Hello,

We sell dog furniture for living rooms and need a clear, see-through dog crate with a hinged door and a loose cushion. It's for a settled indoor dog of up to 10 kg. The owners want to see the dog, and to use the crate's flat top as a side table.

With the cushion out, the dog needs at least 520 x 400 x 380 mm inside and a doorway of at least 250 x 250 mm. The door should open 90 degrees or more. Outside, the shut crate may take up 700 x 550 x 500 mm. Keep the whole thing under 15 kg. Things will stand on the top, so all four sides must let air in as well. No opening may be wider than 10 mm when the crate is shut.

The top carries a lamp and books, 20 kg in all. A dog shoves at the middle of the door with 200 N. Any other wall gets 100 N, from the dog inside or from a leg outside. The door must not rattle open. Spills must stay off the carpet, and the cushion cover must come off for washing.

Owners set it up and take it down without tools. Put away, without the cushion, it should be a slab no larger than its own footprint and 100 mm thick. The walls should also stand alone as a low gate across a 1.5 m passage. People will take that gate along, so folded it must fit a bag 500 mm square.

We expect 300 a year, as a premium product. The maker is a small clear-plastics workshop. Large moulds are out of reach, and there are few hands at the bench, so parts should locate themselves or sit in simple jigs.

Regards

---

**A box that has to become a slab and a gate**

The storage and gate requirements settle the layout, so I start there. A cemented box is stiff and cheap, but it can't be put away. Six loose panels store well, but they need hardware at every joint and patience at every set-up. One closed ring of hinged panels folds flat but can't open into a gate.

I choose two wall sets, each made of one end panel and two side panels. An opened set is an L, and two Ls make the box. They stand in a shallow base tray, and a like tray upside down is the lid. An undivided side would be about 579 mm long and miss the 500 mm bag, so each side folds in the middle. The corner hinge lies on the inside faces and the fold hinge on the outside faces, so a set closes as a Z of 441.5 x 426 mm.

The slab then fixes several sizes together. A folded set is three 6 mm panels with two 6 mm hinge gaps, 30 mm. Two sets and the 12 mm latches make 72 mm. Lips 38 mm high on both trays, laid lip on lip, give 76 mm inside and 88 mm outside. The 426 mm panel height must lie across the tray's width, which ties the width to the height. I settle on trays of 610 x 470 mm and a total height of 438 mm, without the lid's straps.

**Sheet**

Polycarbonate is tougher, but it scratches sooner and its edges polish poorly. Cast acrylic polishes clear and takes solvent cement. About 1.58 m² of 6 mm sheet weighs 11.3 kg (1.19 g/cm³), and the whole crate 13.0 kg. In 8 mm the sheet alone would weigh about 15 kg, and the whole crate would pass the 15 kg limit. Thinner sheet suffers at the lid, a closed plate borne on all four walls. With 200 N at its middle, on a lamp foot 150 mm wide, it sees 3 × 200 / (2π × 6²) × 2.52 = 6.7 MPa. At 4.5 mm that becomes 12 MPa, and cast acrylic bears only about 10 MPa for years. Air slots in the lid would leave one 82 mm strip to carry the load alone, at 200 × 445 / 4 / 492 = 45 MPa.

At 300 a year everything flat is routed from masked sheet and its exposed edges polished. Walls, door and vents get a 1 mm chamfer on both faces, so the sheet is turned over once.

**Holding walls whose thickness varies**

Cast sheet sold as 6 mm runs from 5.6 to 6.35 mm. A groove in the plate could only be about 3 mm deep, too shallow to hold a wall. Instead, lips cemented on edge stop the walls outward, and guards inside stop them inward. The lips stand against the shoulder of a 1 mm rebate, and the guards are set in a jig of the walls' inside size. The channel is therefore 6.65 mm in the base and 6.5 mm in the lid whatever the sheet measures.

Strips set at 45 degrees keep the corners square. The folds could buckle inward, so a side guard bridges each fold in both trays. The base has a second one on each side, beside the fold. A 100 N knock at the free edge of a lid guard bends its 62 x 8 mm foot with 100 × 38 / 661 = 5.7 MPa. They can't be much thicker, because the folded walls lie between them: 428.7 mm is free for 426 mm.

The lid's guards fit tightly and bind when one end rises, but a square push from below of little more than its weight, about 27 N, would lift it off. A dog standing up could throw down the lamp. The walls only stand in their channels, so the lid must be tied to the base: two bought 25 mm webbing straps with buckles that open by hand run round the crate near its ends. A 100 N push puts about 25 N in each of their four upright runs. Between them 499 mm of the top stays clear, and put away they hold the slab together.

The straps are 1.5 mm thick, and the crate would rock on them. The base plate's underside is therefore routed 2 mm deep over the last 60 mm at each end. The crate stands flat on the rest, and the loosened straps slip out without lifting it. With all 20 kg over one end wall, the 4 mm left there sees 200 × 50 × 6 / (445 × 4²) = 8.4 MPa. In 5.6 mm sheet only 3.6 mm is left, and the same sum gives 10.4 MPa. But the plate isn't alone: the two long lips cemented to it could bear the whole moment at 200 × 50 / (2 × 5.6 × 39² / 6) = 3.5 MPa.

**The two corners that come apart**

The sets must part at two corners. A piano hinge with a loose pin needs fifteen knuckles lined up, and the pin gets lost. I use an extruded polypropylene profile with two channels joined by a 0.5 mm web. It slides down over both free edges and stands on the base's lip. A barb in each channel hooks in a groove in the panel. The web is curved to 6 mm, so opening it straight for the gate strains it by 0.25 / 6, about 4%, which polypropylene bears.

The five fixed hinges are bought clear acrylic piano hinge, 44 mm wide open, cut to 270 mm and cemented. They need no screws.

**A door that a dog can't push open**

The door is 320 x 302 mm, hinged on the outside so that it swings out, 4 mm above the base's lip. Two stops behind its free corners hold it flush.

With 200 N at the middle, the latch side must hold 200 × 161 / 339 = 95 N. A magnet that strong would fight the owner just as hard. A spring bolt adds small parts that wear. I choose two drop pins, 5 mm stainless rods bent to an inverted J and kept down by their own weight. The long leg stands in a guide on the frame, the short leg in a keeper on the door. The short leg must rise 25.6 mm to come free. The long leg stays guided up to the full 49 mm lift, where two pinched ears stop it.

Pushed, the door gives about 1.5 mm until the pin's bend bears on the keeper's back plate. Each pin then bends with 47 N over 52 mm, 200 MPa. The same 200 N at a free corner of the door loads mostly one pin, up to about 800 MPa. Annealed 304 yields near 205 and would stay bent, and the dog could then jam its head in the gap. The pins are therefore spring-hard 302 wire, which yields above 1000 MPa at this thickness. Only the tip of the long leg is softened, so that its ears can be pinched.

Guide and keeper are the same stainless casting. With 1200 a year, a small wax die pays where milling each one would not. Two M3 x 10 screws on nylon washers hold each from inside.

**Air, spills and the cushion**

All slots are 6 mm wide, 8 mm at their chamfered mouths. They are in the walls and door alone and add up to about 350 cm², whatever stands on the top. The plates of both trays are closed. Hand holes in the side panels are for lifting the wall sets, and the lid's lip hides all but 5.5 mm of their height. The cushion cover is sewn from three cloth pieces around a bought fibre insert, with a bought zipper low in the side.

**Assembly**

1. Cement the lips against the rebates, then the guards in their jig.
2. Cement the fold and corner hinges to the panels, then the door stops.
3. Shim the door in its opening and cement its hinge.
4. Pinch each pin in its guide, and use the pin to align guide and keeper while they are screwed on.
5. Sew the cover and fill it.
6. At home: base, wall sets, corner profiles, cushion, lid, pins. Then slip the straps over the ends and pull them tight.

**Check against the brief**

- Inside: met, 585 x 445 x 426 mm between the walls, 579 mm at the door stops and 428.7 mm at the side guards.
- Outside: met, 616 x 482 x 440 mm over the latches, straps and buckles. A parked pin reaches 7.5 mm past the side.
- Doorway: met, 306 mm high and 282 mm wide past the stops with the door at 90 degrees. The door opens to 180.
- Mass: met, 13.0 kg, and about 13.7 kg in the thickest sheet, against 15 kg.
- Air on four sides and openings under 10 mm: met, 8 mm at the widest.
- Top, 20 kg: met by calculation, at the 6.7 MPa above with all of it on one lamp foot in the middle, and at 7.7 MPa in 5.6 mm sheet, against the 10 MPa borne for years. The plate then sags by up to 0.156 × 200 × 445² / (3000 × 6³) = 9.5 mm at once, 11.7 mm in the thinnest sheet, and further over the years, which is to be tested. Spread out, the load sags it about 3 mm.
- Door, 200 N at the middle: by calculation the pins stay short of yielding, though with the push at a free corner only by about a fifth, and one bar between slots sees about 36 MPa. The slot ends see more, so they, the pins and the hinge's cement joints are to be tested, and the door's sheet at the keepers' screws under the push at the corner.
- Walls, 100 N: about 25 MPa on a bar of the rear panel. The slot ends see more, so this and the cement joints are to be tested.
- Rattling: to be tested.
- Spills: the floor is closed and the lips are cemented all round it, but the tightness of those joints is to be tested.
- Washing: met by the zipped cover.
- No tools, slab and bag: met, 88 mm thick, about 93 mm with the straps round it, and 441.5 x 426 mm.
- Gate: the panels add up to 2030 mm, enough to zigzag across 1.5 m. Its steadiness is to be tested.
- Cost: not costed.

Some weak spots stay open. The straps cross the top near its ends, and the buyer has yet to say whether the clear part between them will do as a table. They hold the lid down only once the owner has pulled them tight, so the lid needs a marked warning to put nothing on it before then, which isn't in the model yet. The thickest sheet leaves only 0.15 mm in the lid's channel, and the thinnest rattles by 1.05 mm in the base. The cushion's crown leaves 268 mm of headroom until the dog sinks in; if the buyer, who is still to be asked, finds that too low, the cushion must get thinner.

design.py (build123d, millimetres) builds the pieces and their assembly, and ends with product, the parts list, where each made piece names the folder of its shop programs. Its other words: bodies: what moves as one, the first standing still; joins: how the copies of a body hold; joints: a tree, each at 0 in the pose drawn; after: joints that move first; holds_by: the pair that keeps a setting, or hand, or load; stops: copies that meet at the end of a range; order: each copy with the way it comes from, and how far; show: about six seconds of the product at work; comes_out: pulls right out; limbs: a latch, tab or flap that bends as part of its piece; carries: the load of its use; yearly: how many are made in a year; spec: the ratings, loads, sizes and flows of such a product; turn: leaves its place by turning.

FILE: design.py
"""Clear acrylic dog crate: two folding wall sets between two trays, a door with two drop pins, a cushion."""
from math import asin, atan, copysign, degrees, sqrt

from build123d import *


# Trays
LENGTH, WIDTH, HEIGHT = 610, 470, 438
T = 6  # cast sheet, accepted from 5.6 to 6.35
EASE = 1  # chamfer on both faces of walls, door and vents; it also leads the walls into trays and links
LIP_H = 38
REBATE = 1  # the lips stand against its shoulder, so a tray's inside does not change with the sheet
LIP_PLAY = 0.5  # outside a wall; the thickest sheet leaves 0.15
BASE_PLAY, LID_PLAY = 0.15, 0  # inside a wall; the lid fits tightly at its guards
CORNER_GUARD_L, MITRE = 64, 5  # the mitres
SIDE_GUARD_L, SIDE_GUARD_R, SECOND_GUARD_X = 62, 3, -95
SIDE_GUARD_T = 8  # its cemented foot takes a push on the fold; for storage the folded walls lie flat between these guards
STRAP_W, STRAP_T, STRAP_X = 25, 1.5, 262  # round the whole crate, between the side vents and the corners
BUCKLE_L, BUCKLE_W, BUCKLE_T = 60, 32, 10
RECESS_L, RECESS_DEPTH = 60, 2  # under both ends of the base, open outward, so that the straps stay off the floor

# Piano hinge: stock clear acrylic, 1 3/4 in open, cut to length
KNUCKLE_R, KNUCKLE_L, KNUCKLES = 3, 18, 15
LEAF_W = 22
HINGE_PIN_D, HINGE_PLAY = 2.5, 0.2
HINGE_L = KNUCKLES * KNUCKLE_L
WALL_HINGE_Z, DOOR_HINGE_Z = 213, 201

# Walls; heights named _Z are from the floor
INNER_X, INNER_Y = LENGTH / 2 - 2 * T - LIP_PLAY, WIDTH / 2 - 2 * T - LIP_PLAY
OUTER_X, OUTER_Y = INNER_X + T, INNER_Y + T
CORNER_X, CORNER_Y = INNER_X - KNUCKLE_R, INNER_Y - KNUCKLE_R
FOLD_Y = OUTER_Y + KNUCKLE_R
FOLD_GAP = 1
WALL_H, WALL_R = HEIGHT - 2 * T, 2
SIDE_W, END_W = CORNER_X - FOLD_GAP, 2 * CORNER_Y - FOLD_GAP
SLOT_W, SLOT_PITCH, SLOTS = 6, 35, 4
SIDE_SLOT_L, REAR_SLOT_L, WALL_SLOT_Z = 200, 340, 359
HAND_L, HAND_H, HAND_R, HAND_Z = 120, 25, 5, 401
GROOVE_IN, GROOVE_W, GROOVE_DEPTH = 11, 6, 2  # along each free edge, under the slide-on hinge's jaw

# Door
DOOR_W, DOOR_H, DOOR_R, DOOR_Z, DOOR_GAP = 320, 302, 6, 199, 2
DOOR_SLOT_L, DOOR_SLOT_Z = 246, 318
FRAME_SLOT_L, FRAME_SLOT_Z = 264, 388
DOOR_AXIS_X, DOOR_AXIS_Y = OUTER_X + KNUCKLE_R, -(DOOR_W + DOOR_GAP) / 2
STOP_L, STOP_H, STOP_R, STOP_Y = 50, 32, 6, 155
STOP_ZS = (332, 66)  # one behind each free corner of the door

# Latches
BARREL_W, BARREL_H, BARREL_R = 26, 34, 6
BACK_T, BACK_EDGE_R = 4.5, 1.5
CHEEK_H, CHEEK_T, CHEEK_EDGE_R, RIDGE_D = 25, 8, 3, 10
BORE_D, MOUTH_D, FUNNEL_D, FUNNEL_RISE, BACK_GAP = 5.3, 8, 11.5, 2, 0.1
SCREW_D, SCREW_SPAN, SCREW_UP, SCREW_HOLE_D, WASHER_T = 3, 16, 16, 3.5, 0.5  # M3 from inside the crate
TAP_DRILL_D, TAP_DRILL_DEPTH, TAP_DEPTH = 2.5, 5.6, 4.8
GUIDE_Y, LATCH_ZS = 178, (284, 100)
PIN_D, PIN_SPAN, PIN_CHAMFER = 5, 62, 1.5
LONG_LEG, SHORT_LEG, BEND_R, ARCH_R = 75, 23, 7.5, 70
EAR_SPAN, EAR_W, EAR_UP = 6.5, 1.5, 3.5  # the long leg's softened tip is pinched into two ears, which keep it in its guide
KEEPER_Y = GUIDE_Y - PIN_SPAN
ARCH_ANGLE = degrees(asin((PIN_SPAN / 2 - BEND_R) / (ARCH_R - BEND_R)))
PIN_OUT = BACK_T + BACK_GAP + PIN_D / 2
PIN_X = OUTER_X + PIN_OUT
MOUTH_DEPTH = (MOUTH_D - BORE_D) / 2
PIN_SINK = sqrt((BEND_R - PIN_D / 2) ** 2 - (BEND_R - BORE_D / 2) ** 2)  # the bends seat in the bores' mouths
PIN_SEAT = CHEEK_H - MOUTH_DEPTH - PIN_SINK
PIN_LIFT = LONG_LEG - EAR_UP - PIN_SEAT

# Slide-on hinge: extruded in clarified PP, its web a living hinge
LINK_L, JAW_L = 342, 18
JAW_T, JAW_PLAY, BARB_TIP, WEB_R, WEB_T = 1.4, 0.3, 1, 6, 0.5
LINK_FLOOR = JAW_PLAY - FOLD_GAP / 2
LINK_BACK = LINK_FLOOR + JAW_T

# Cushion; rows are (inset, rise, corner radius)
CUSHION_L, CUSHION_W, CUSHION_R, CUSHION_AT = 570, 388, 16, (-3, -7)
CLOTH, SEAM = 1, 10  # seam allowance
CROWN = [(0, 0, CUSHION_R), (16, 10, 36), (45, 22, 66), (88, 34, 80), (130, 40, 58), (170, 42, 22)]
BELLY = [(0, 0, CUSHION_R), (2, 7, 36), (6, 20, 44), (16, 34, 46), (36, 42, 46)]
BAND_H, SEAM_LINE = 64, 0.5
HEM_R = 2 * CLOTH  # outside radius of a turned edge
END_TAB_H = BAND_H - 2 * (SEAM + CLOTH)  # the end seam's allowance lies between the other two
ZIP_H = 10  # of the tape below the band, whose lower edge is a flap over the coil
TAPE_W, COIL_W = 32, 6.5  # No. 5 coil zipper
PULL_L, PULL_W, PULL_T = 24, 8, 3  # on the far side
ZIP_Z = T + BELLY[-1][1]

ON_FLOOR = (Align.CENTER, Align.CENTER, Align.MIN)
ON_EDGE = (Align.CENTER, Align.MIN)
PIN_AXIS = Axis((0, 0, PIN_OUT), (0, 1, 0))  # in a latch barrel


def vent_places(top_z):
    """Centres of a panel's slots, from its lower edge."""
    return [(0, top_z - T - k * SLOT_PITCH) for k in range(SLOTS)]


def screw_places(y):
    """Centres of the screws of the two guides or keepers at y, from the wall's lower edge."""
    return [(y + side * SCREW_SPAN / 2, z + SCREW_UP - T) for z in LATCH_ZS for side in (-1, 1)]


def eased(sketch):
    """A piece of sheet with every edge chamfered on both faces."""
    with BuildPart() as sheet:
        extrude(sketch, amount=T)
        chamfer(sheet.faces().filter_by(Axis.Z).edges(), EASE)
    return sheet.part


def groove(edge_x):
    """For the slide-on hinge's barb, in the outer face beside the edge at edge_x."""
    with BuildPart() as cut:
        with Locations((edge_x - copysign(GROOVE_IN + GROOVE_W / 2, edge_x), WALL_H / 2, T)):
            Box(GROOVE_W, WALL_H, 2 * GROOVE_DEPTH)
    return cut.part


def tray_plate(outline):
    """Built inner face up, with the rebate for the lips."""
    with BuildPart() as plate:
        add(eased(outline))
        with BuildSketch(Plane.XY.offset(T)):
            Rectangle(LENGTH, WIDTH)
            offset(amount=-T, mode=Mode.SUBTRACT)
        extrude(amount=-REBATE, mode=Mode.SUBTRACT)
    return plate.part


def make_base_plate():
    """A closed floor under the cushion, recessed below for the straps."""
    with BuildPart() as plate:
        add(make_lid_plate())
        with Locations((LENGTH / 2, 0, 0), (-LENGTH / 2, 0, 0)):
            Box(2 * RECESS_L, WIDTH, 2 * RECESS_DEPTH, mode=Mode.SUBTRACT)
    return plate.part


def make_lid_plate():
    # closed, so that it carries both ways
    with BuildSketch() as outline:
        Rectangle(LENGTH, WIDTH)
    return tray_plate(outline.sketch)


def make_lid_strap():
    # webbing, closed round the crate and pulled tight; the buckle is on the near side
    with BuildPart() as strap:
        with BuildSketch(Plane.YZ):
            Rectangle(WIDTH + 2 * STRAP_T, HEIGHT - RECESS_DEPTH + 2 * STRAP_T)
            Rectangle(WIDTH, HEIGHT - RECESS_DEPTH, mode=Mode.SUBTRACT)
        extrude(amount=STRAP_W / 2, both=True)
        with Locations((0, -(WIDTH + BUCKLE_T) / 2, 0)):
            Box(BUCKLE_W, BUCKLE_T, BUCKLE_L)
    return strap.part


def strip(length, height=LIP_H, thickness=T):
    with BuildPart() as part:
        with BuildSketch():
            Rectangle(length, height, align=ON_EDGE)
        extrude(amount=thickness)
    return part.part


def make_long_lip():
    return strip(LENGTH - 2 * T, LIP_H + REBATE)


def make_short_lip():
    return strip(WIDTH, LIP_H + REBATE)


def make_door_stop():
    with BuildSketch() as outline:
        RectangleRounded(STOP_L, STOP_H, STOP_R, align=ON_EDGE)
    return eased(outline.sketch)


def make_corner_guard():
    """Stands across a corner; each mitred end bears flat on one wall."""
    with BuildPart() as guard:
        add(strip(CORNER_GUARD_L))
        chamfer(guard.edges().filter_by(Axis.Y).group_by(Axis.Z)[-1], MITRE)
    return guard.part


def make_side_guard():
    with BuildPart() as guard:
        add(strip(SIDE_GUARD_L, thickness=SIDE_GUARD_T))
        fillet(guard.edges().filter_by(Axis.Z).group_by(Axis.Y)[-1], SIDE_GUARD_R)
    return guard.part


def make_side_panel():
    with BuildSketch() as outline:
        RectangleRounded(SIDE_W, WALL_H, WALL_R, align=ON_EDGE)
        with Locations(vent_places(WALL_SLOT_Z)):
            SlotOverall(SIDE_SLOT_L, SLOT_W, mode=Mode.SUBTRACT)
        with Locations((0, HAND_Z - T)):
            RectangleRounded(HAND_L, HAND_H, HAND_R, mode=Mode.SUBTRACT)
    return eased(outline.sketch)


def make_grooved_side_panel():
    """The last panel of a wall set."""
    with BuildPart() as panel:
        add(make_side_panel())
        add(groove(-SIDE_W / 2), mode=Mode.SUBTRACT)
    return panel.part


def make_rear_panel():
    with BuildSketch() as outline:
        RectangleRounded(END_W, WALL_H, WALL_R, align=ON_EDGE)
        with Locations(vent_places(WALL_SLOT_Z)):
            SlotOverall(REAR_SLOT_L, SLOT_W, mode=Mode.SUBTRACT)
    with BuildPart() as panel:
        add(eased(outline.sketch))
        add(groove(END_W / 2), mode=Mode.SUBTRACT)
    return panel.part


def make_front_frame():
    with BuildSketch() as outline:
        RectangleRounded(END_W, WALL_H, WALL_R, align=ON_EDGE)
        with Locations((0, DOOR_Z - T)):
            RectangleRounded(DOOR_W + 2 * DOOR_GAP, DOOR_H + 2 * DOOR_GAP, DOOR_R + DOOR_GAP, mode=Mode.SUBTRACT)
        with Locations((0, FRAME_SLOT_Z - T)):
            SlotOverall(FRAME_SLOT_L, SLOT_W, mode=Mode.SUBTRACT)
    with BuildPart() as frame:
        add(eased(outline.sketch))
        add(groove(END_W / 2), mode=Mode.SUBTRACT)
        with Locations(screw_places(GUIDE_Y)):
            Hole(SCREW_HOLE_D / 2)
    return frame.part


def make_door():
    """Built where it lies in the frame; the upper keeper's screws sit midway between two slots."""
    with BuildSketch() as outline:
        with Locations((0, DOOR_Z - T)):
            RectangleRounded(DOOR_W, DOOR_H, DOOR_R)
        with Locations(vent_places(DOOR_SLOT_Z)):
            SlotOverall(DOOR_SLOT_L, SLOT_W, mode=Mode.SUBTRACT)
    with BuildPart() as door:
        add(eased(outline.sketch))
        with Locations(screw_places(KEEPER_Y)):
            Hole(SCREW_HOLE_D / 2)
    return door.part


def leaf(back, first_notch):
    """A piano hinge's leaf along +X, its cemented face toward back * Y, notched for the other leaf's knuckles."""
    with BuildPart() as part:
        with BuildSketch():
            Circle(KNUCKLE_R)
            with Locations((LEAF_W / 2, back * KNUCKLE_R / 2)):
                Rectangle(LEAF_W, KNUCKLE_R)
        extrude(amount=HINGE_L / 2, both=True)
        notch = 2 * (KNUCKLE_R + HINGE_PLAY)
        with Locations([(0, 0, (k + 0.5) * KNUCKLE_L - HINGE_L / 2) for k in range(first_notch, KNUCKLES, 2)]):
            Box(notch, notch, KNUCKLE_L + HINGE_PLAY, mode=Mode.SUBTRACT)
    return part.part


def make_pin_leaf():
    with BuildPart() as part:
        add(leaf(-1, 1))
        Cylinder(HINGE_PIN_D / 2, HINGE_L)
    return part.part


def make_plain_leaf():
    with BuildPart() as part:
        add(leaf(1, 0))
        Cylinder((HINGE_PIN_D + HINGE_PLAY) / 2, HINGE_L, mode=Mode.SUBTRACT)
    return part.part


def barrel_casting():
    """A back plate, two cheeks and a ridge between them; a funnel in the plate leads the pin's leg to the bore."""
    with BuildPart() as casting:
        for height, thickness, edge_r in ((BARREL_H, BACK_T, BACK_EDGE_R), (CHEEK_H, CHEEK_T, CHEEK_EDGE_R)):
            with BuildPart() as pad:
                with BuildSketch():
                    RectangleRounded(BARREL_W, height, BARREL_R, align=ON_EDGE)
                extrude(amount=thickness)
                fillet(pad.edges().group_by(Axis.Z)[-1], edge_r)
        with BuildPart() as ridge:
            with BuildSketch(Plane.XZ):
                Rectangle(RIDGE_D, PIN_OUT, align=ON_EDGE)
                with Locations((0, PIN_OUT)):
                    Circle(RIDGE_D / 2)
            extrude(amount=-CHEEK_H)
            fillet(ridge.edges().group_by(Axis.Y)[0].sort_by(Axis.Z)[1:], BACK_EDGE_R)
        with BuildSketch(Plane.XY.offset(PIN_OUT)):
            Polygon((0, CHEEK_H), (MOUTH_D / 2, CHEEK_H), (FUNNEL_D / 2, CHEEK_H + FUNNEL_RISE), (FUNNEL_D / 2, BARREL_H), (0, BARREL_H), align=None)
        revolve(axis=PIN_AXIS, mode=Mode.SUBTRACT)
    return casting.part


def make_latch_barrel():
    """Guide or keeper. The back plate stands close behind the pin's bend, so a dropped pin cannot swivel and the door stays shut."""
    with BuildPart() as barrel:
        add(barrel_casting())
        with BuildSketch(Plane.XY.offset(PIN_OUT)):
            Polygon((0, 0), (BORE_D / 2, 0), (BORE_D / 2, CHEEK_H - MOUTH_DEPTH), (MOUTH_D / 2, CHEEK_H), (0, CHEEK_H), align=None)
        revolve(axis=PIN_AXIS, mode=Mode.SUBTRACT)
        with Locations((0, SCREW_UP)), GridLocations(SCREW_SPAN, 0, 2, 1):
            Hole(SCREW_D / 2, TAP_DEPTH)
            Hole(TAP_DRILL_D / 2, TAP_DRILL_DEPTH)
    return barrel.part


def make_screw():
    # ISO 7380 M3 x 10
    with BuildPart() as screw:
        with BuildSketch(Plane.XZ):
            with BuildLine():
                Polyline((1.15, 1.65), (0, 1.65), (0, -10), (1.15, -10), (1.5, -9.65), (1.5, 0), (2.85, 0), (2.85, 0.25))
                RadiusArc((2.85, 0.25), (1.15, 1.65), -3)
            make_face()
        revolve()
        with BuildSketch(Plane.XY.offset(1.65)):
            RegularPolygon(1, 6, major_radius=False)
        extrude(amount=-1.04, mode=Mode.SUBTRACT)
    return screw.part


def make_washer():
    # nylon, M3
    with BuildPart() as washer:
        Cylinder(7 / 2, WASHER_T, align=ON_FLOOR)
        Hole(3.2 / 2)
    return washer.part


def bent_rod(long_leg):
    """An inverted J with an arched back; the origin is where the long leg begins to bend."""
    with BuildPart() as pin:
        with BuildLine(Plane.XZ):
            Line((0, -long_leg), (0, 0))
            rise = JernArc((0, 0), (0, 1), BEND_R, ARCH_ANGLE - 90)
            arch = JernArc(rise @ 1, rise % 1, ARCH_R, -2 * ARCH_ANGLE)
            JernArc(arch @ 1, arch % 1, BEND_R, ARCH_ANGLE - 90)
            Line((PIN_SPAN, 0), (PIN_SPAN, -SHORT_LEG))
        with BuildSketch(Plane.XY.offset(-long_leg)):
            Circle(PIN_D / 2)
        sweep()
        chamfer(pin.faces().filter_by(GeomType.PLANE).edges(), PIN_CHAMFER)
    return pin.part


def make_latch_pin():
    with BuildPart() as pin:
        add(bent_rod(LONG_LEG))
        with Locations((0, 0, EAR_UP - LONG_LEG - EAR_W)):
            Box(EAR_SPAN, EAR_W, EAR_W, align=ON_FLOOR)
    return pin.part


def make_slide_on_hinge():
    """Two channels on a thin web, about the corner's axis. Each slides on freely; a square-backed barb hooks in the panel's groove."""
    middle, gap = KNUCKLE_R + T / 2, T + 2 * JAW_PLAY
    with BuildPart() as link:
        with BuildSketch() as section:
            with Locations((LINK_BACK, middle)):
                Rectangle(JAW_L + JAW_T, gap + 2 * JAW_T, align=(Align.MAX, Align.CENTER))
            fillet(section.vertices().group_by(Axis.X)[-1], JAW_T)
            with Locations((LINK_FLOOR, middle)):
                Rectangle(JAW_L, gap, align=(Align.MAX, Align.CENTER), mode=Mode.SUBTRACT)
            with Locations((-FOLD_GAP / 2 - GROOVE_IN - JAW_PLAY, middle + gap / 2)):
                Polygon((0, 0), (-BARB_TIP - GROOVE_DEPTH, 0), (-BARB_TIP, -GROOVE_DEPTH), (0, -GROOVE_DEPTH), align=None)
            mirror(about=Plane((0, 0, 0), z_dir=(1, -1, 0)))
            with BuildLine():
                CenterArc((LINK_BACK, LINK_BACK), WEB_R, 0, 90)
            trace(line_width=WEB_T)
        extrude(amount=LINK_L)
    return link.part


def bulge(rows, inset, sunk, skirt):
    """The cushion's crown or belly on an upright skirt, inset from the band's outside; sunk lowers its middle, and its rim by half."""
    with BuildPart() as part:
        for row_inset, rise, radius in rows:
            with BuildSketch(Plane.XY.offset(rise - sunk * (1 + rise / rows[-1][1]) / 2)):
                RectangleRounded(CUSHION_L - 2 * (row_inset + inset), CUSHION_W - 2 * (row_inset + inset), radius - inset)
        loft()
        extrude(part.faces().sort_by(Axis.Z)[0], amount=skirt - sunk / 2)
    return part.part


def cloth_panel(rows, inset):
    with BuildPart() as panel:
        add(bulge(rows, inset, 0, SEAM))
        add(bulge(rows, inset + CLOTH, CLOTH, SEAM), mode=Mode.SUBTRACT)
    return panel.part


def cloth_ring(inset, height):
    with BuildPart() as ring:
        with BuildSketch():
            RectangleRounded(CUSHION_L - 2 * inset, CUSHION_W - 2 * inset, CUSHION_R - inset)
            offset(amount=-CLOTH, mode=Mode.SUBTRACT)
        extrude(amount=height)
    return ring.part


def make_cushion_top():
    # cut flat and crowned by the fill, its seam allowance against the band's; without creases
    return cloth_panel(CROWN, 2 * HEM_R)


def make_cushion_bottom():
    # cut flat like the top and built belly up, its seam allowance inside the zipper's tape; without creases
    return cloth_panel(BELLY, 2 * HEM_R + CLOTH)


def turned_edge(length, at, outward, inward):
    """A seam allowance, folded back inside the band from the point at on its outer face."""
    with BuildPart() as edge:
        with BuildSketch(Plane(at, x_dir=outward, z_dir=Vector(outward).cross(Vector(inward)))):
            with BuildLine():
                fold = CenterArc((0, HEM_R), HEM_R - CLOTH / 2, -90, 180)
                Line(fold @ 1, fold @ 1 - (SEAM - HEM_R, 0))
            trace(line_width=CLOTH)
        extrude(amount=length / 2, both=True)
    return edge.part


def make_cushion_band():
    # one strip, sewn end to end on the far side; its allowances are turned in, and clipped at the corners
    side, end, gap = CUSHION_L - 2 * CUSHION_R, CUSHION_W - 2 * CUSHION_R, SEAM_LINE + 2 * HEM_R
    straights = [(side, 0, -CUSHION_W / 2, (0, 1, 0))]
    for way in (1, -1):
        straights += [(end, way * CUSHION_L / 2, 0, (-way, 0, 0)), ((side - gap) / 2, way * (side + gap) / 4, CUSHION_W / 2, (0, -1, 0))]
    with BuildPart() as band:
        with Locations((0, 0, HEM_R)):
            add(cloth_ring(0, BAND_H - 2 * HEM_R))
        with Locations((0, CUSHION_W / 2)):
            Box(gap, 2 * HEM_R, BAND_H, align=ON_FLOOR, mode=Mode.SUBTRACT)
        for way, z in ((1, BAND_H - HEM_R), (-1, HEM_R)):
            add([turned_edge(length, (x, y, z), (0, 0, way), inward) for length, x, y, inward in straights])
            add(turned_edge(END_TAB_H, (way * gap / 2, CUSHION_W / 2, BAND_H / 2), (-way, 0, 0), (0, -1, 0)))
    return band.part


def make_zipper():
    # tape, coil and the slider's pull; a closed ring without end stops
    with BuildPart() as zipper:
        add(cloth_ring(2 * HEM_R, TAPE_W))
        with Locations((0, 0, (TAPE_W - COIL_W) / 2)):
            add(cloth_ring(2 * HEM_R + CLOTH, COIL_W))
        with Locations((0, CUSHION_W / 2 - 2 * HEM_R + CLOTH, ZIP_H / 2)):
            Box(PULL_L, PULL_T, PULL_W)
    return zipper.part


def make_cushion_insert():
    # polyester fibre in a liner, which takes the cover's shape
    inset = 2 * (HEM_R + CLOTH)
    with BuildPart() as insert:
        with Locations((0, 0, ZIP_H + BAND_H)):
            add(bulge(CROWN, inset, CLOTH, ZIP_H + BAND_H - SEAM))
        add(bulge(BELLY, inset, CLOTH, SEAM), rotation=(180, 0, 0))
    return insert.part


def upright(x, y, z, facing):
    """Stands a flat piece on edge, its thickness toward the angle facing."""
    return Pos(x, y, z) * Rot(0, 0, facing + 90) * Rot(90, 0, 0)


def turned(x, y, z, angle):
    return Pos(x, y, z) * Rot(0, 0, angle)


if __name__ == "__main__":
    long_lip, short_lip, corner_guard, side_guard = make_long_lip(), make_short_lip(), make_corner_guard(), make_side_guard()
    side_panel, grooved_panel, pin_leaf, plain_leaf = make_side_panel(), make_grooved_side_panel(), make_pin_leaf(), make_plain_leaf()
    door_stop, barrel, pin, link = make_door_stop(), make_latch_barrel(), make_latch_pin(), make_slide_on_hinge()
    screw, washer, lid_strap = make_screw(), make_washer(), make_lid_strap()

    base, lid = Location(), Pos(0, 0, HEIGHT) * Rot(180, 0, 0)
    halves = [Location(), Rot(0, 0, 180)]  # the door set's half, the rear set's half
    corner_reach = CORNER_GUARD_L / 2 + T - MITRE

    corner_guards = [tray * turned(sx * (INNER_X - play), sy * (INNER_Y - play), T, angle) * upright(-corner_reach, 0, 0, 0)
                     for tray, play in ((base, BASE_PLAY), (lid, LID_PLAY)) for sx, sy, angle in ((1, 1, 45), (-1, 1, 135), (-1, -1, 225), (1, -1, 315))]
    # the base's far side guards repeat the near ones
    side_guards = [tray * half * upright(x, play - INNER_Y, T, 90)
                   for tray, play, x in ((base, BASE_PLAY, 0), (base, BASE_PLAY, SECOND_GUARD_X), (lid, LID_PLAY, 0)) for half in halves]
    screw_seats = [upright(INNER_X, y, z + T, 180) for at in (GUIDE_Y, KEEPER_Y) for y, z in screw_places(at)]
    # each hinge: axis x, y, height of its middle, way of the pin leaf, way of the plain leaf
    wall_hinges = [(CORNER_X, -CORNER_Y, WALL_HINGE_Z, 90, 180), (0, -FOLD_Y, WALL_HINGE_Z, 180, 0)]
    hinges = [(half, *hinge) for half in halves for hinge in wall_hinges] + [(base, DOOR_AXIS_X, DOOR_AXIS_Y, DOOR_HINGE_Z, -90, 90)]
    cushion = Pos(*CUSHION_AT, ZIP_Z)

    assembly = Compound(children=[
        base * make_base_plate(),  # Base plate-1
        lid * make_lid_plate(),  # Lid plate-1
        *[tray * half * upright(0, T - WIDTH / 2, T - REBATE, -90) * long_lip for tray in (base, lid) for half in halves],  # Long lip
        *[tray * half * upright(LENGTH / 2 - T, 0, T - REBATE, 0) * short_lip for tray in (base, lid) for half in halves],  # Short lip
        *[place * corner_guard for place in corner_guards],  # Corner guard
        *[place * side_guard for place in side_guards],  # Side guard
        upright(INNER_X, 0, T, 0) * make_front_frame(),  # Front frame-1
        upright(-INNER_X, 0, T, 180) * make_rear_panel(),  # Rear panel-1
        *[half * upright(CORNER_X / 2, -INNER_Y, T, -90) * side_panel for half in halves],  # Side panel
        *[half * upright(-CORNER_X / 2, -INNER_Y, T, -90) * grooved_panel for half in halves],  # Grooved side panel
        upright(INNER_X, 0, T, 0) * make_door(),  # Door-1
        *[upright(INNER_X, STOP_Y, z - STOP_H / 2, 180) * door_stop for z in STOP_ZS],  # Door stop
        *[half * turned(x, y, z, way) * pin_leaf for half, x, y, z, way, _ in hinges],  # Pin leaf
        *[half * turned(x, y, z, way) * plain_leaf for half, x, y, z, _, way in hinges],  # Plain leaf
        *[upright(OUTER_X, y, z, 0) * barrel for y in (GUIDE_Y, KEEPER_Y) for z in LATCH_ZS],  # Latch barrel
        *[seat * washer for seat in screw_seats],  # Washer
        *[seat * Pos(0, 0, WASHER_T) * screw for seat in screw_seats],  # Screw
        *[turned(PIN_X, GUIDE_Y, z + PIN_SEAT, -90) * pin for z in LATCH_ZS],  # Latch pin
        *[half * Pos(CORNER_X, CORNER_Y, T + LIP_H) * link for half in halves],  # Slide-on hinge
        cushion * Rot(180, 0, 0) * make_cushion_bottom(),  # Cushion bottom-1
        cushion * make_zipper(),  # Zipper-1
        cushion * Pos(0, 0, ZIP_H) * make_cushion_band(),  # Cushion band-1
        cushion * Pos(0, 0, ZIP_H + BAND_H) * make_cushion_top(),  # Cushion top-1
        cushion * make_cushion_insert(),  # Cushion insert-1
        *[Pos(side * STRAP_X, 0, (HEIGHT + RECESS_DEPTH) / 2) * lid_strap for side in (1, -1)],  # Lid strap
    ])


UP, DOWN, OUT, IN = [0, 0, 1], [0, 0, -1], [1, 0, 0], [-1, 0, 0]
LID_OFF = HEIGHT + 2 * LIP_H
STRAP_OFF = 100  # past the crate's end
PINS, LINKS, STRAPS = ("upper pin", "lower pin"), ("front link", "rear link"), ("front strap", "rear strap")
NO_STRAPS = {name: STRAP_OFF for name in STRAPS}
NO_LID = {**NO_STRAPS, "lid": LID_OFF}
WEB_X, WEB_Y = LINK_BACK + JAW_T, LINK_BACK + sqrt((WEB_R + WEB_T / 2) ** 2 - JAW_T ** 2)
PAST_FLAT = 2 * degrees(atan(FOLD_GAP / 2 / (KNUCKLE_R + T - EASE)))  # the panels' edges meet
# each tray: its plate, and the numbers of its lips, corner guards and side guards
BASE_TRAY = ("Base plate-1", (1, 2), (1, 2, 3, 4), (1, 2, 3, 4))
LID_TRAY = ("Lid plate-1", (3, 4), (5, 6, 7, 8), (5, 6))
PIANO_HINGE = {"bought": "clear acrylic piano hinge 44 x 270", "material": "acrylic", "finish": "clear"}
CHARCOAL = "#474a54 fabric"
STAINLESS = ("stainless steel 304", "polished stainless steel")


def copies(name, *numbers):
    return [f"{name}-{n}" for n in numbers]


def made(name, material="acrylic", finish="clear", **more):
    return {name: {"folder": name.lower().replace(" ", "_").replace("-", "_"), "material": material, "finish": finish, **more}}


def tray_steps(plate, lips, corner_guards, side_guards, way):
    return [{"put": [plate]}] + [{"put": put, "from": way, "travel": 50} for put in (
        copies("Short lip", *lips), copies("Long lip", *lips), copies("Corner guard", *corner_guards) + copies("Side guard", *side_guards))]


def tray_joins(plate, lips, corner_guards, side_guards):
    strips = copies("Long lip", *lips) + copies("Short lip", *lips) + copies("Corner guard", *corner_guards) + copies("Side guard", *side_guards)
    return [[s, plate, "glue"] for s in strips] + [[a, b, "glue"] for a in copies("Long lip", *lips) for b in copies("Short lip", *lips)]


def hinge_step(n, way):
    return {"put": [f"Pin leaf-{n}", f"Plain leaf-{n}"], "from": way, "travel": 30}


def wall_steps(end, first, second, corner, fold, side):
    return [{"put": [end]}, hinge_step(corner, [-side, 0, 0]), {"put": [first], "from": [0, -side, 0], "travel": 30},
            hinge_step(fold, [0, -side, 0]), {"put": [second], "from": [0, side, 0], "travel": 30}]


def latch_steps(name, guide, keeper):
    """The pin is pinched in its guide on the bench; it then aligns guide and keeper while they are screwed on."""
    screws = (2 * guide - 1, 2 * guide, 2 * keeper - 1, 2 * keeper)
    return [{"group": name, "steps": [{"put": [f"Latch barrel-{guide}"]}, {"put": [f"Latch pin-{guide}"], "from": UP, "travel": LONG_LEG + 20},
                                      {"put": [f"Latch barrel-{keeper}"], "from": DOWN, "travel": BARREL_H + 5}]},
            {"put": [f"@{name}"], "from": OUT, "travel": 30},
            *[{"put": copies(piece, *screws), "from": IN, "travel": 20} for piece in ("Washer", "Screw")]]


def wall_joints(name, end, middle, last, side):
    """A wall set lifts out of the base; then it folds as a Z, or opens out as a gate."""
    out = {**NO_LID, name: HEIGHT}
    return [
        {"name": name, "type": "slide", "on": "base", "moves": end, "at": [side * INNER_X, 0, T], "axis": UP, "range": [0, HEIGHT],
         "after": NO_LID, "comes_out": True, "holds_by": "hand"},
        {"name": f"{name} corner", "type": "hinge", "on": end, "moves": middle, "at": [side * CORNER_X, -side * CORNER_Y, WALL_HINGE_Z], "axis": DOWN,
         "range": [-90 - PAST_FLAT, 90], "after": out},
        {"name": f"{name} fold", "type": "hinge", "on": middle, "moves": last, "at": [0, -side * FOLD_Y, WALL_HINGE_Z], "axis": UP,
         "range": [-PAST_FLAT, 180], "after": out}]


def pins(slide=None, turn=None):
    return {f"{p}.{motion}": value for p in PINS for motion, value in (("slide", slide), ("turn", turn)) if value is not None}


product = {
    "name": "Clear acrylic dog crate",
    "yearly": 300,
    "pieces": {
        **made("Base plate"), **made("Lid plate"), **made("Long lip"), **made("Short lip"), **made("Corner guard"), **made("Side guard"),
        **made("Front frame"), **made("Rear panel"), **made("Side panel"), **made("Grooved side panel"), **made("Door"), **made("Door stop"),
        **made("Latch barrel", *STAINLESS), **made("Latch pin", "stainless steel 302, spring-hard", STAINLESS[1], set=True),
        **made("Slide-on hinge", "PP", flexible=True),
        **made("Cushion top", "fabric", CHARCOAL), **made("Cushion band", "fabric", CHARCOAL), **made("Cushion bottom", "fabric", CHARCOAL),
        "Screw": {"bought": "ISO7380 M3x10", "finish": "stainless steel"}, "Washer": {"bought": "NYLON M3"},
        "Lid strap": {"bought": "polypropylene webbing strap 25 mm x 2 m, side-release buckle", "material": "fabric", "finish": CHARCOAL, "grams": 50},
        "Pin leaf": PIANO_HINGE, "Plain leaf": PIANO_HINGE,
        "Zipper": {"bought": "No. 5 polyester coil zipper, 32 x 1880", "material": "fabric", "finish": CHARCOAL, "grams": 35},
        "Cushion insert": {"bought": "box cushion insert 22 x 15 in, polyester fibre in a liner", "material": "polyester fibre", "finish": "white fabric", "grams": 800},
    },
    "bodies": {
        "base": ["Base plate-1"],
        "lid": ["Lid plate-1", *copies("Long lip", 3, 4), *copies("Short lip", 3, 4), *copies("Corner guard", 5, 6, 7, 8), *copies("Side guard", 5, 6)],
        "frame": ["Front frame-1", *copies("Door stop", 1, 2), *copies("Pin leaf", 1, 5), *copies("Latch barrel", 1, 2),
                  *copies("Screw", 1, 2, 3, 4), *copies("Washer", 1, 2, 3, 4)],
        "near front side": ["Side panel-1", *copies("Plain leaf", 1, 2)],
        "near back side": ["Grooved side panel-1", "Pin leaf-2"],
        "rear": ["Rear panel-1", "Pin leaf-3"],
        "far back side": ["Side panel-2", *copies("Plain leaf", 3, 4)],
        "far front side": ["Grooved side panel-2", "Pin leaf-4"],
        "door": ["Door-1", "Plain leaf-5", *copies("Latch barrel", 3, 4), *copies("Screw", 5, 6, 7, 8), *copies("Washer", 5, 6, 7, 8)],
        "upper pin": ["Latch pin-1"], "lower pin": ["Latch pin-2"],
        "front link": ["Slide-on hinge-1"], "rear link": ["Slide-on hinge-2"],
        "front strap": ["Lid strap-1"], "rear strap": ["Lid strap-2"],
    },
    "joins": [  # the glue is solvent cement; the guards are set in a jig of the walls' inside size
        *tray_joins(*BASE_TRAY), *tray_joins(*LID_TRAY),
        *[[piece, panel, "glue"] for panel, pieces in {
            "Front frame-1": [*copies("Door stop", 1, 2), *copies("Pin leaf", 1, 5)],
            "Side panel-1": copies("Plain leaf", 1, 2), "Grooved side panel-1": ["Pin leaf-2"], "Rear panel-1": ["Pin leaf-3"],
            "Side panel-2": copies("Plain leaf", 3, 4), "Grooved side panel-2": ["Pin leaf-4"],
            "Door-1": ["Plain leaf-5"]}.items() for piece in pieces],
        ["Zipper-1", "Cushion bottom-1", "sew"], ["Cushion band-1", "Zipper-1", "sew"], ["Cushion top-1", "Cushion band-1", "sew"],
        ["Cushion bottom-1", "Base plate-1", "rests"],
    ],
    "joints": [
        {"name": "lid", "type": "slide", "on": "base", "moves": "lid", "at": [0, 0, HEIGHT], "axis": UP, "range": [0, LID_OFF], "after": NO_STRAPS, "comes_out": True, "holds_by": "hand"},
        # the straps tie the lid to the base; loosened, they slip off over the ends
        *[{"name": name, "type": "slide", "on": "base", "moves": name, "at": [side * STRAP_X, 0, HEIGHT], "axis": [side, 0, 0],
           "range": [0, STRAP_OFF], "comes_out": True, "holds_by": "hand"} for name, side in zip(STRAPS, (1, -1))],
        # the links slide down the grooves until they stand on the base's lips
        *[{"name": name, "type": "slide", "on": "base", "moves": name, "at": [side * CORNER_X, side * CORNER_Y, T + LIP_H], "axis": UP,
           "range": [0, WALL_H], "after": NO_LID, "comes_out": True, "holds_by": "hand"} for name, side in zip(LINKS, (1, -1))],
        *wall_joints("door set", "frame", "near front side", "near back side", 1),
        *wall_joints("rear set", "rear", "far back side", "far front side", -1),
        # the hand holds a pin up while it turns it; let go, it drops onto its guide, locked at 0 or parked at 180
        *[{"name": name, "type": "turn-slide", "on": "frame", "moves": name, "at": [PIN_X, GUIDE_Y, z], "axis": UP,
           "range": {"slide": [0, PIN_LIFT], "turn": [0, 180]}, "after": {f"{name}.slide": PIN_LIFT}, "holds_by": "hand"} for name, z in zip(PINS, LATCH_ZS)],
        {"name": "door", "type": "hinge", "on": "frame", "moves": "door", "at": [DOOR_AXIS_X, DOOR_AXIS_Y, DOOR_HINGE_Z], "axis": DOWN,
         "range": [0, 180], "after": pins(0, 180), "holds_by": ["Latch pin-1", "Latch barrel-3"]},
    ],
    "limbs": [{"name": f"{name} web", "of": f"Slide-on hinge-{n}", "box": [[-2 * JAW_L, LINK_BACK + 0.05, -1], [WEB_X, JAW_L, LINK_L + 1]],
               "at": [side * (CORNER_X + WEB_X), side * (CORNER_Y + WEB_Y), T + LIP_H + LINK_L / 2], "axis": DOWN, "range": [0, 90],
               "after": {**NO_LID, name: WALL_H}} for n, name, side in zip((1, 2), LINKS, (1, -1))],
    "stops": [
        *[{"joint": name, "at": 0, "between": [f"Slide-on hinge-{n}", f"Short lip-{n}"]} for n, name in enumerate(LINKS, 1)],
        *[{"joint": f"{name}.slide", "at": at, "between": [f"Latch pin-{n}", f"Latch barrel-{n}"]} for n, name in enumerate(PINS, 1) for at in (0, PIN_LIFT)],
        *[{"joint": "door", "at": 0, "between": ["Door-1", stop]} for stop in copies("Door stop", 1, 2)],
        *[{"joint": joint, "at": at, "between": [f"Plain leaf-{n}", f"Pin leaf-{n}"]} for n, (joint, at) in enumerate(
            (("door set corner", 90), ("door set fold", 180), ("rear set corner", 90), ("rear set fold", 180), ("door", 180)), 1)],
    ],
    "order": [
        *tray_steps(*BASE_TRAY, UP),
        {"group": "door set", "steps": [
            *wall_steps("Front frame-1", "Side panel-1", "Grooved side panel-1", 1, 2, 1),
            {"put": copies("Door stop", 1, 2), "from": IN, "travel": 30},
            {"put": ["Door-1"], "from": OUT, "travel": 30}, hinge_step(5, OUT),
            *latch_steps("upper latch", 1, 3), *latch_steps("lower latch", 2, 4)]},
        {"put": ["@door set"], "from": UP, "travel": 60},
        {"group": "rear set", "steps": wall_steps("Rear panel-1", "Side panel-2", "Grooved side panel-2", 3, 4, -1)},
        {"put": ["@rear set"], "from": UP, "travel": HEIGHT},
        {"put": copies("Slide-on hinge", 1, 2), "from": UP, "travel": WALL_H},
        {"group": "cushion", "steps": [
            {"put": ["Cushion bottom-1"]},
            *[{"put": [name], "from": UP, "travel": 150} for name in ("Zipper-1", "Cushion band-1", "Cushion insert-1")],
            {"put": ["Cushion top-1"], "from": UP, "travel": 80}]},
        {"put": ["@cushion"], "from": UP, "travel": HEIGHT},
        {"group": "lid", "steps": tray_steps(*LID_TRAY, DOWN)},
        {"put": ["@lid"], "from": UP, "travel": 60},
        {"put": ["Lid strap-1"], "from": OUT, "travel": STRAP_OFF},
        {"put": ["Lid strap-2"], "from": IN, "travel": STRAP_OFF},
    ],
    "show": [
        {"move": pins(slide=PIN_LIFT), "seconds": 0.6}, {"move": pins(turn=180), "seconds": 0.7}, {"move": pins(slide=0), "seconds": 0.3},
        {"move": {"door": 110}, "seconds": 1.5}, {"move": {"door": 0}, "seconds": 1.4},
        {"move": pins(slide=PIN_LIFT), "seconds": 0.4}, {"move": pins(turn=0), "seconds": 0.7}, {"move": pins(slide=0), "seconds": 0.4},
    ],
    "carries": [{"on": ["Lid plate-1"], "newtons": 200}, {"on": ["Cushion top-1"], "newtons": 100}],
    "spec": {"size": [LENGTH / 2 + PIN_X + RIDGE_D / 2, WIDTH + STRAP_T + BUCKLE_T, HEIGHT + STRAP_T], "grams": 13000, "loads": [{"on": "Door-1", "newtons": 200, "way": OUT}]},
}
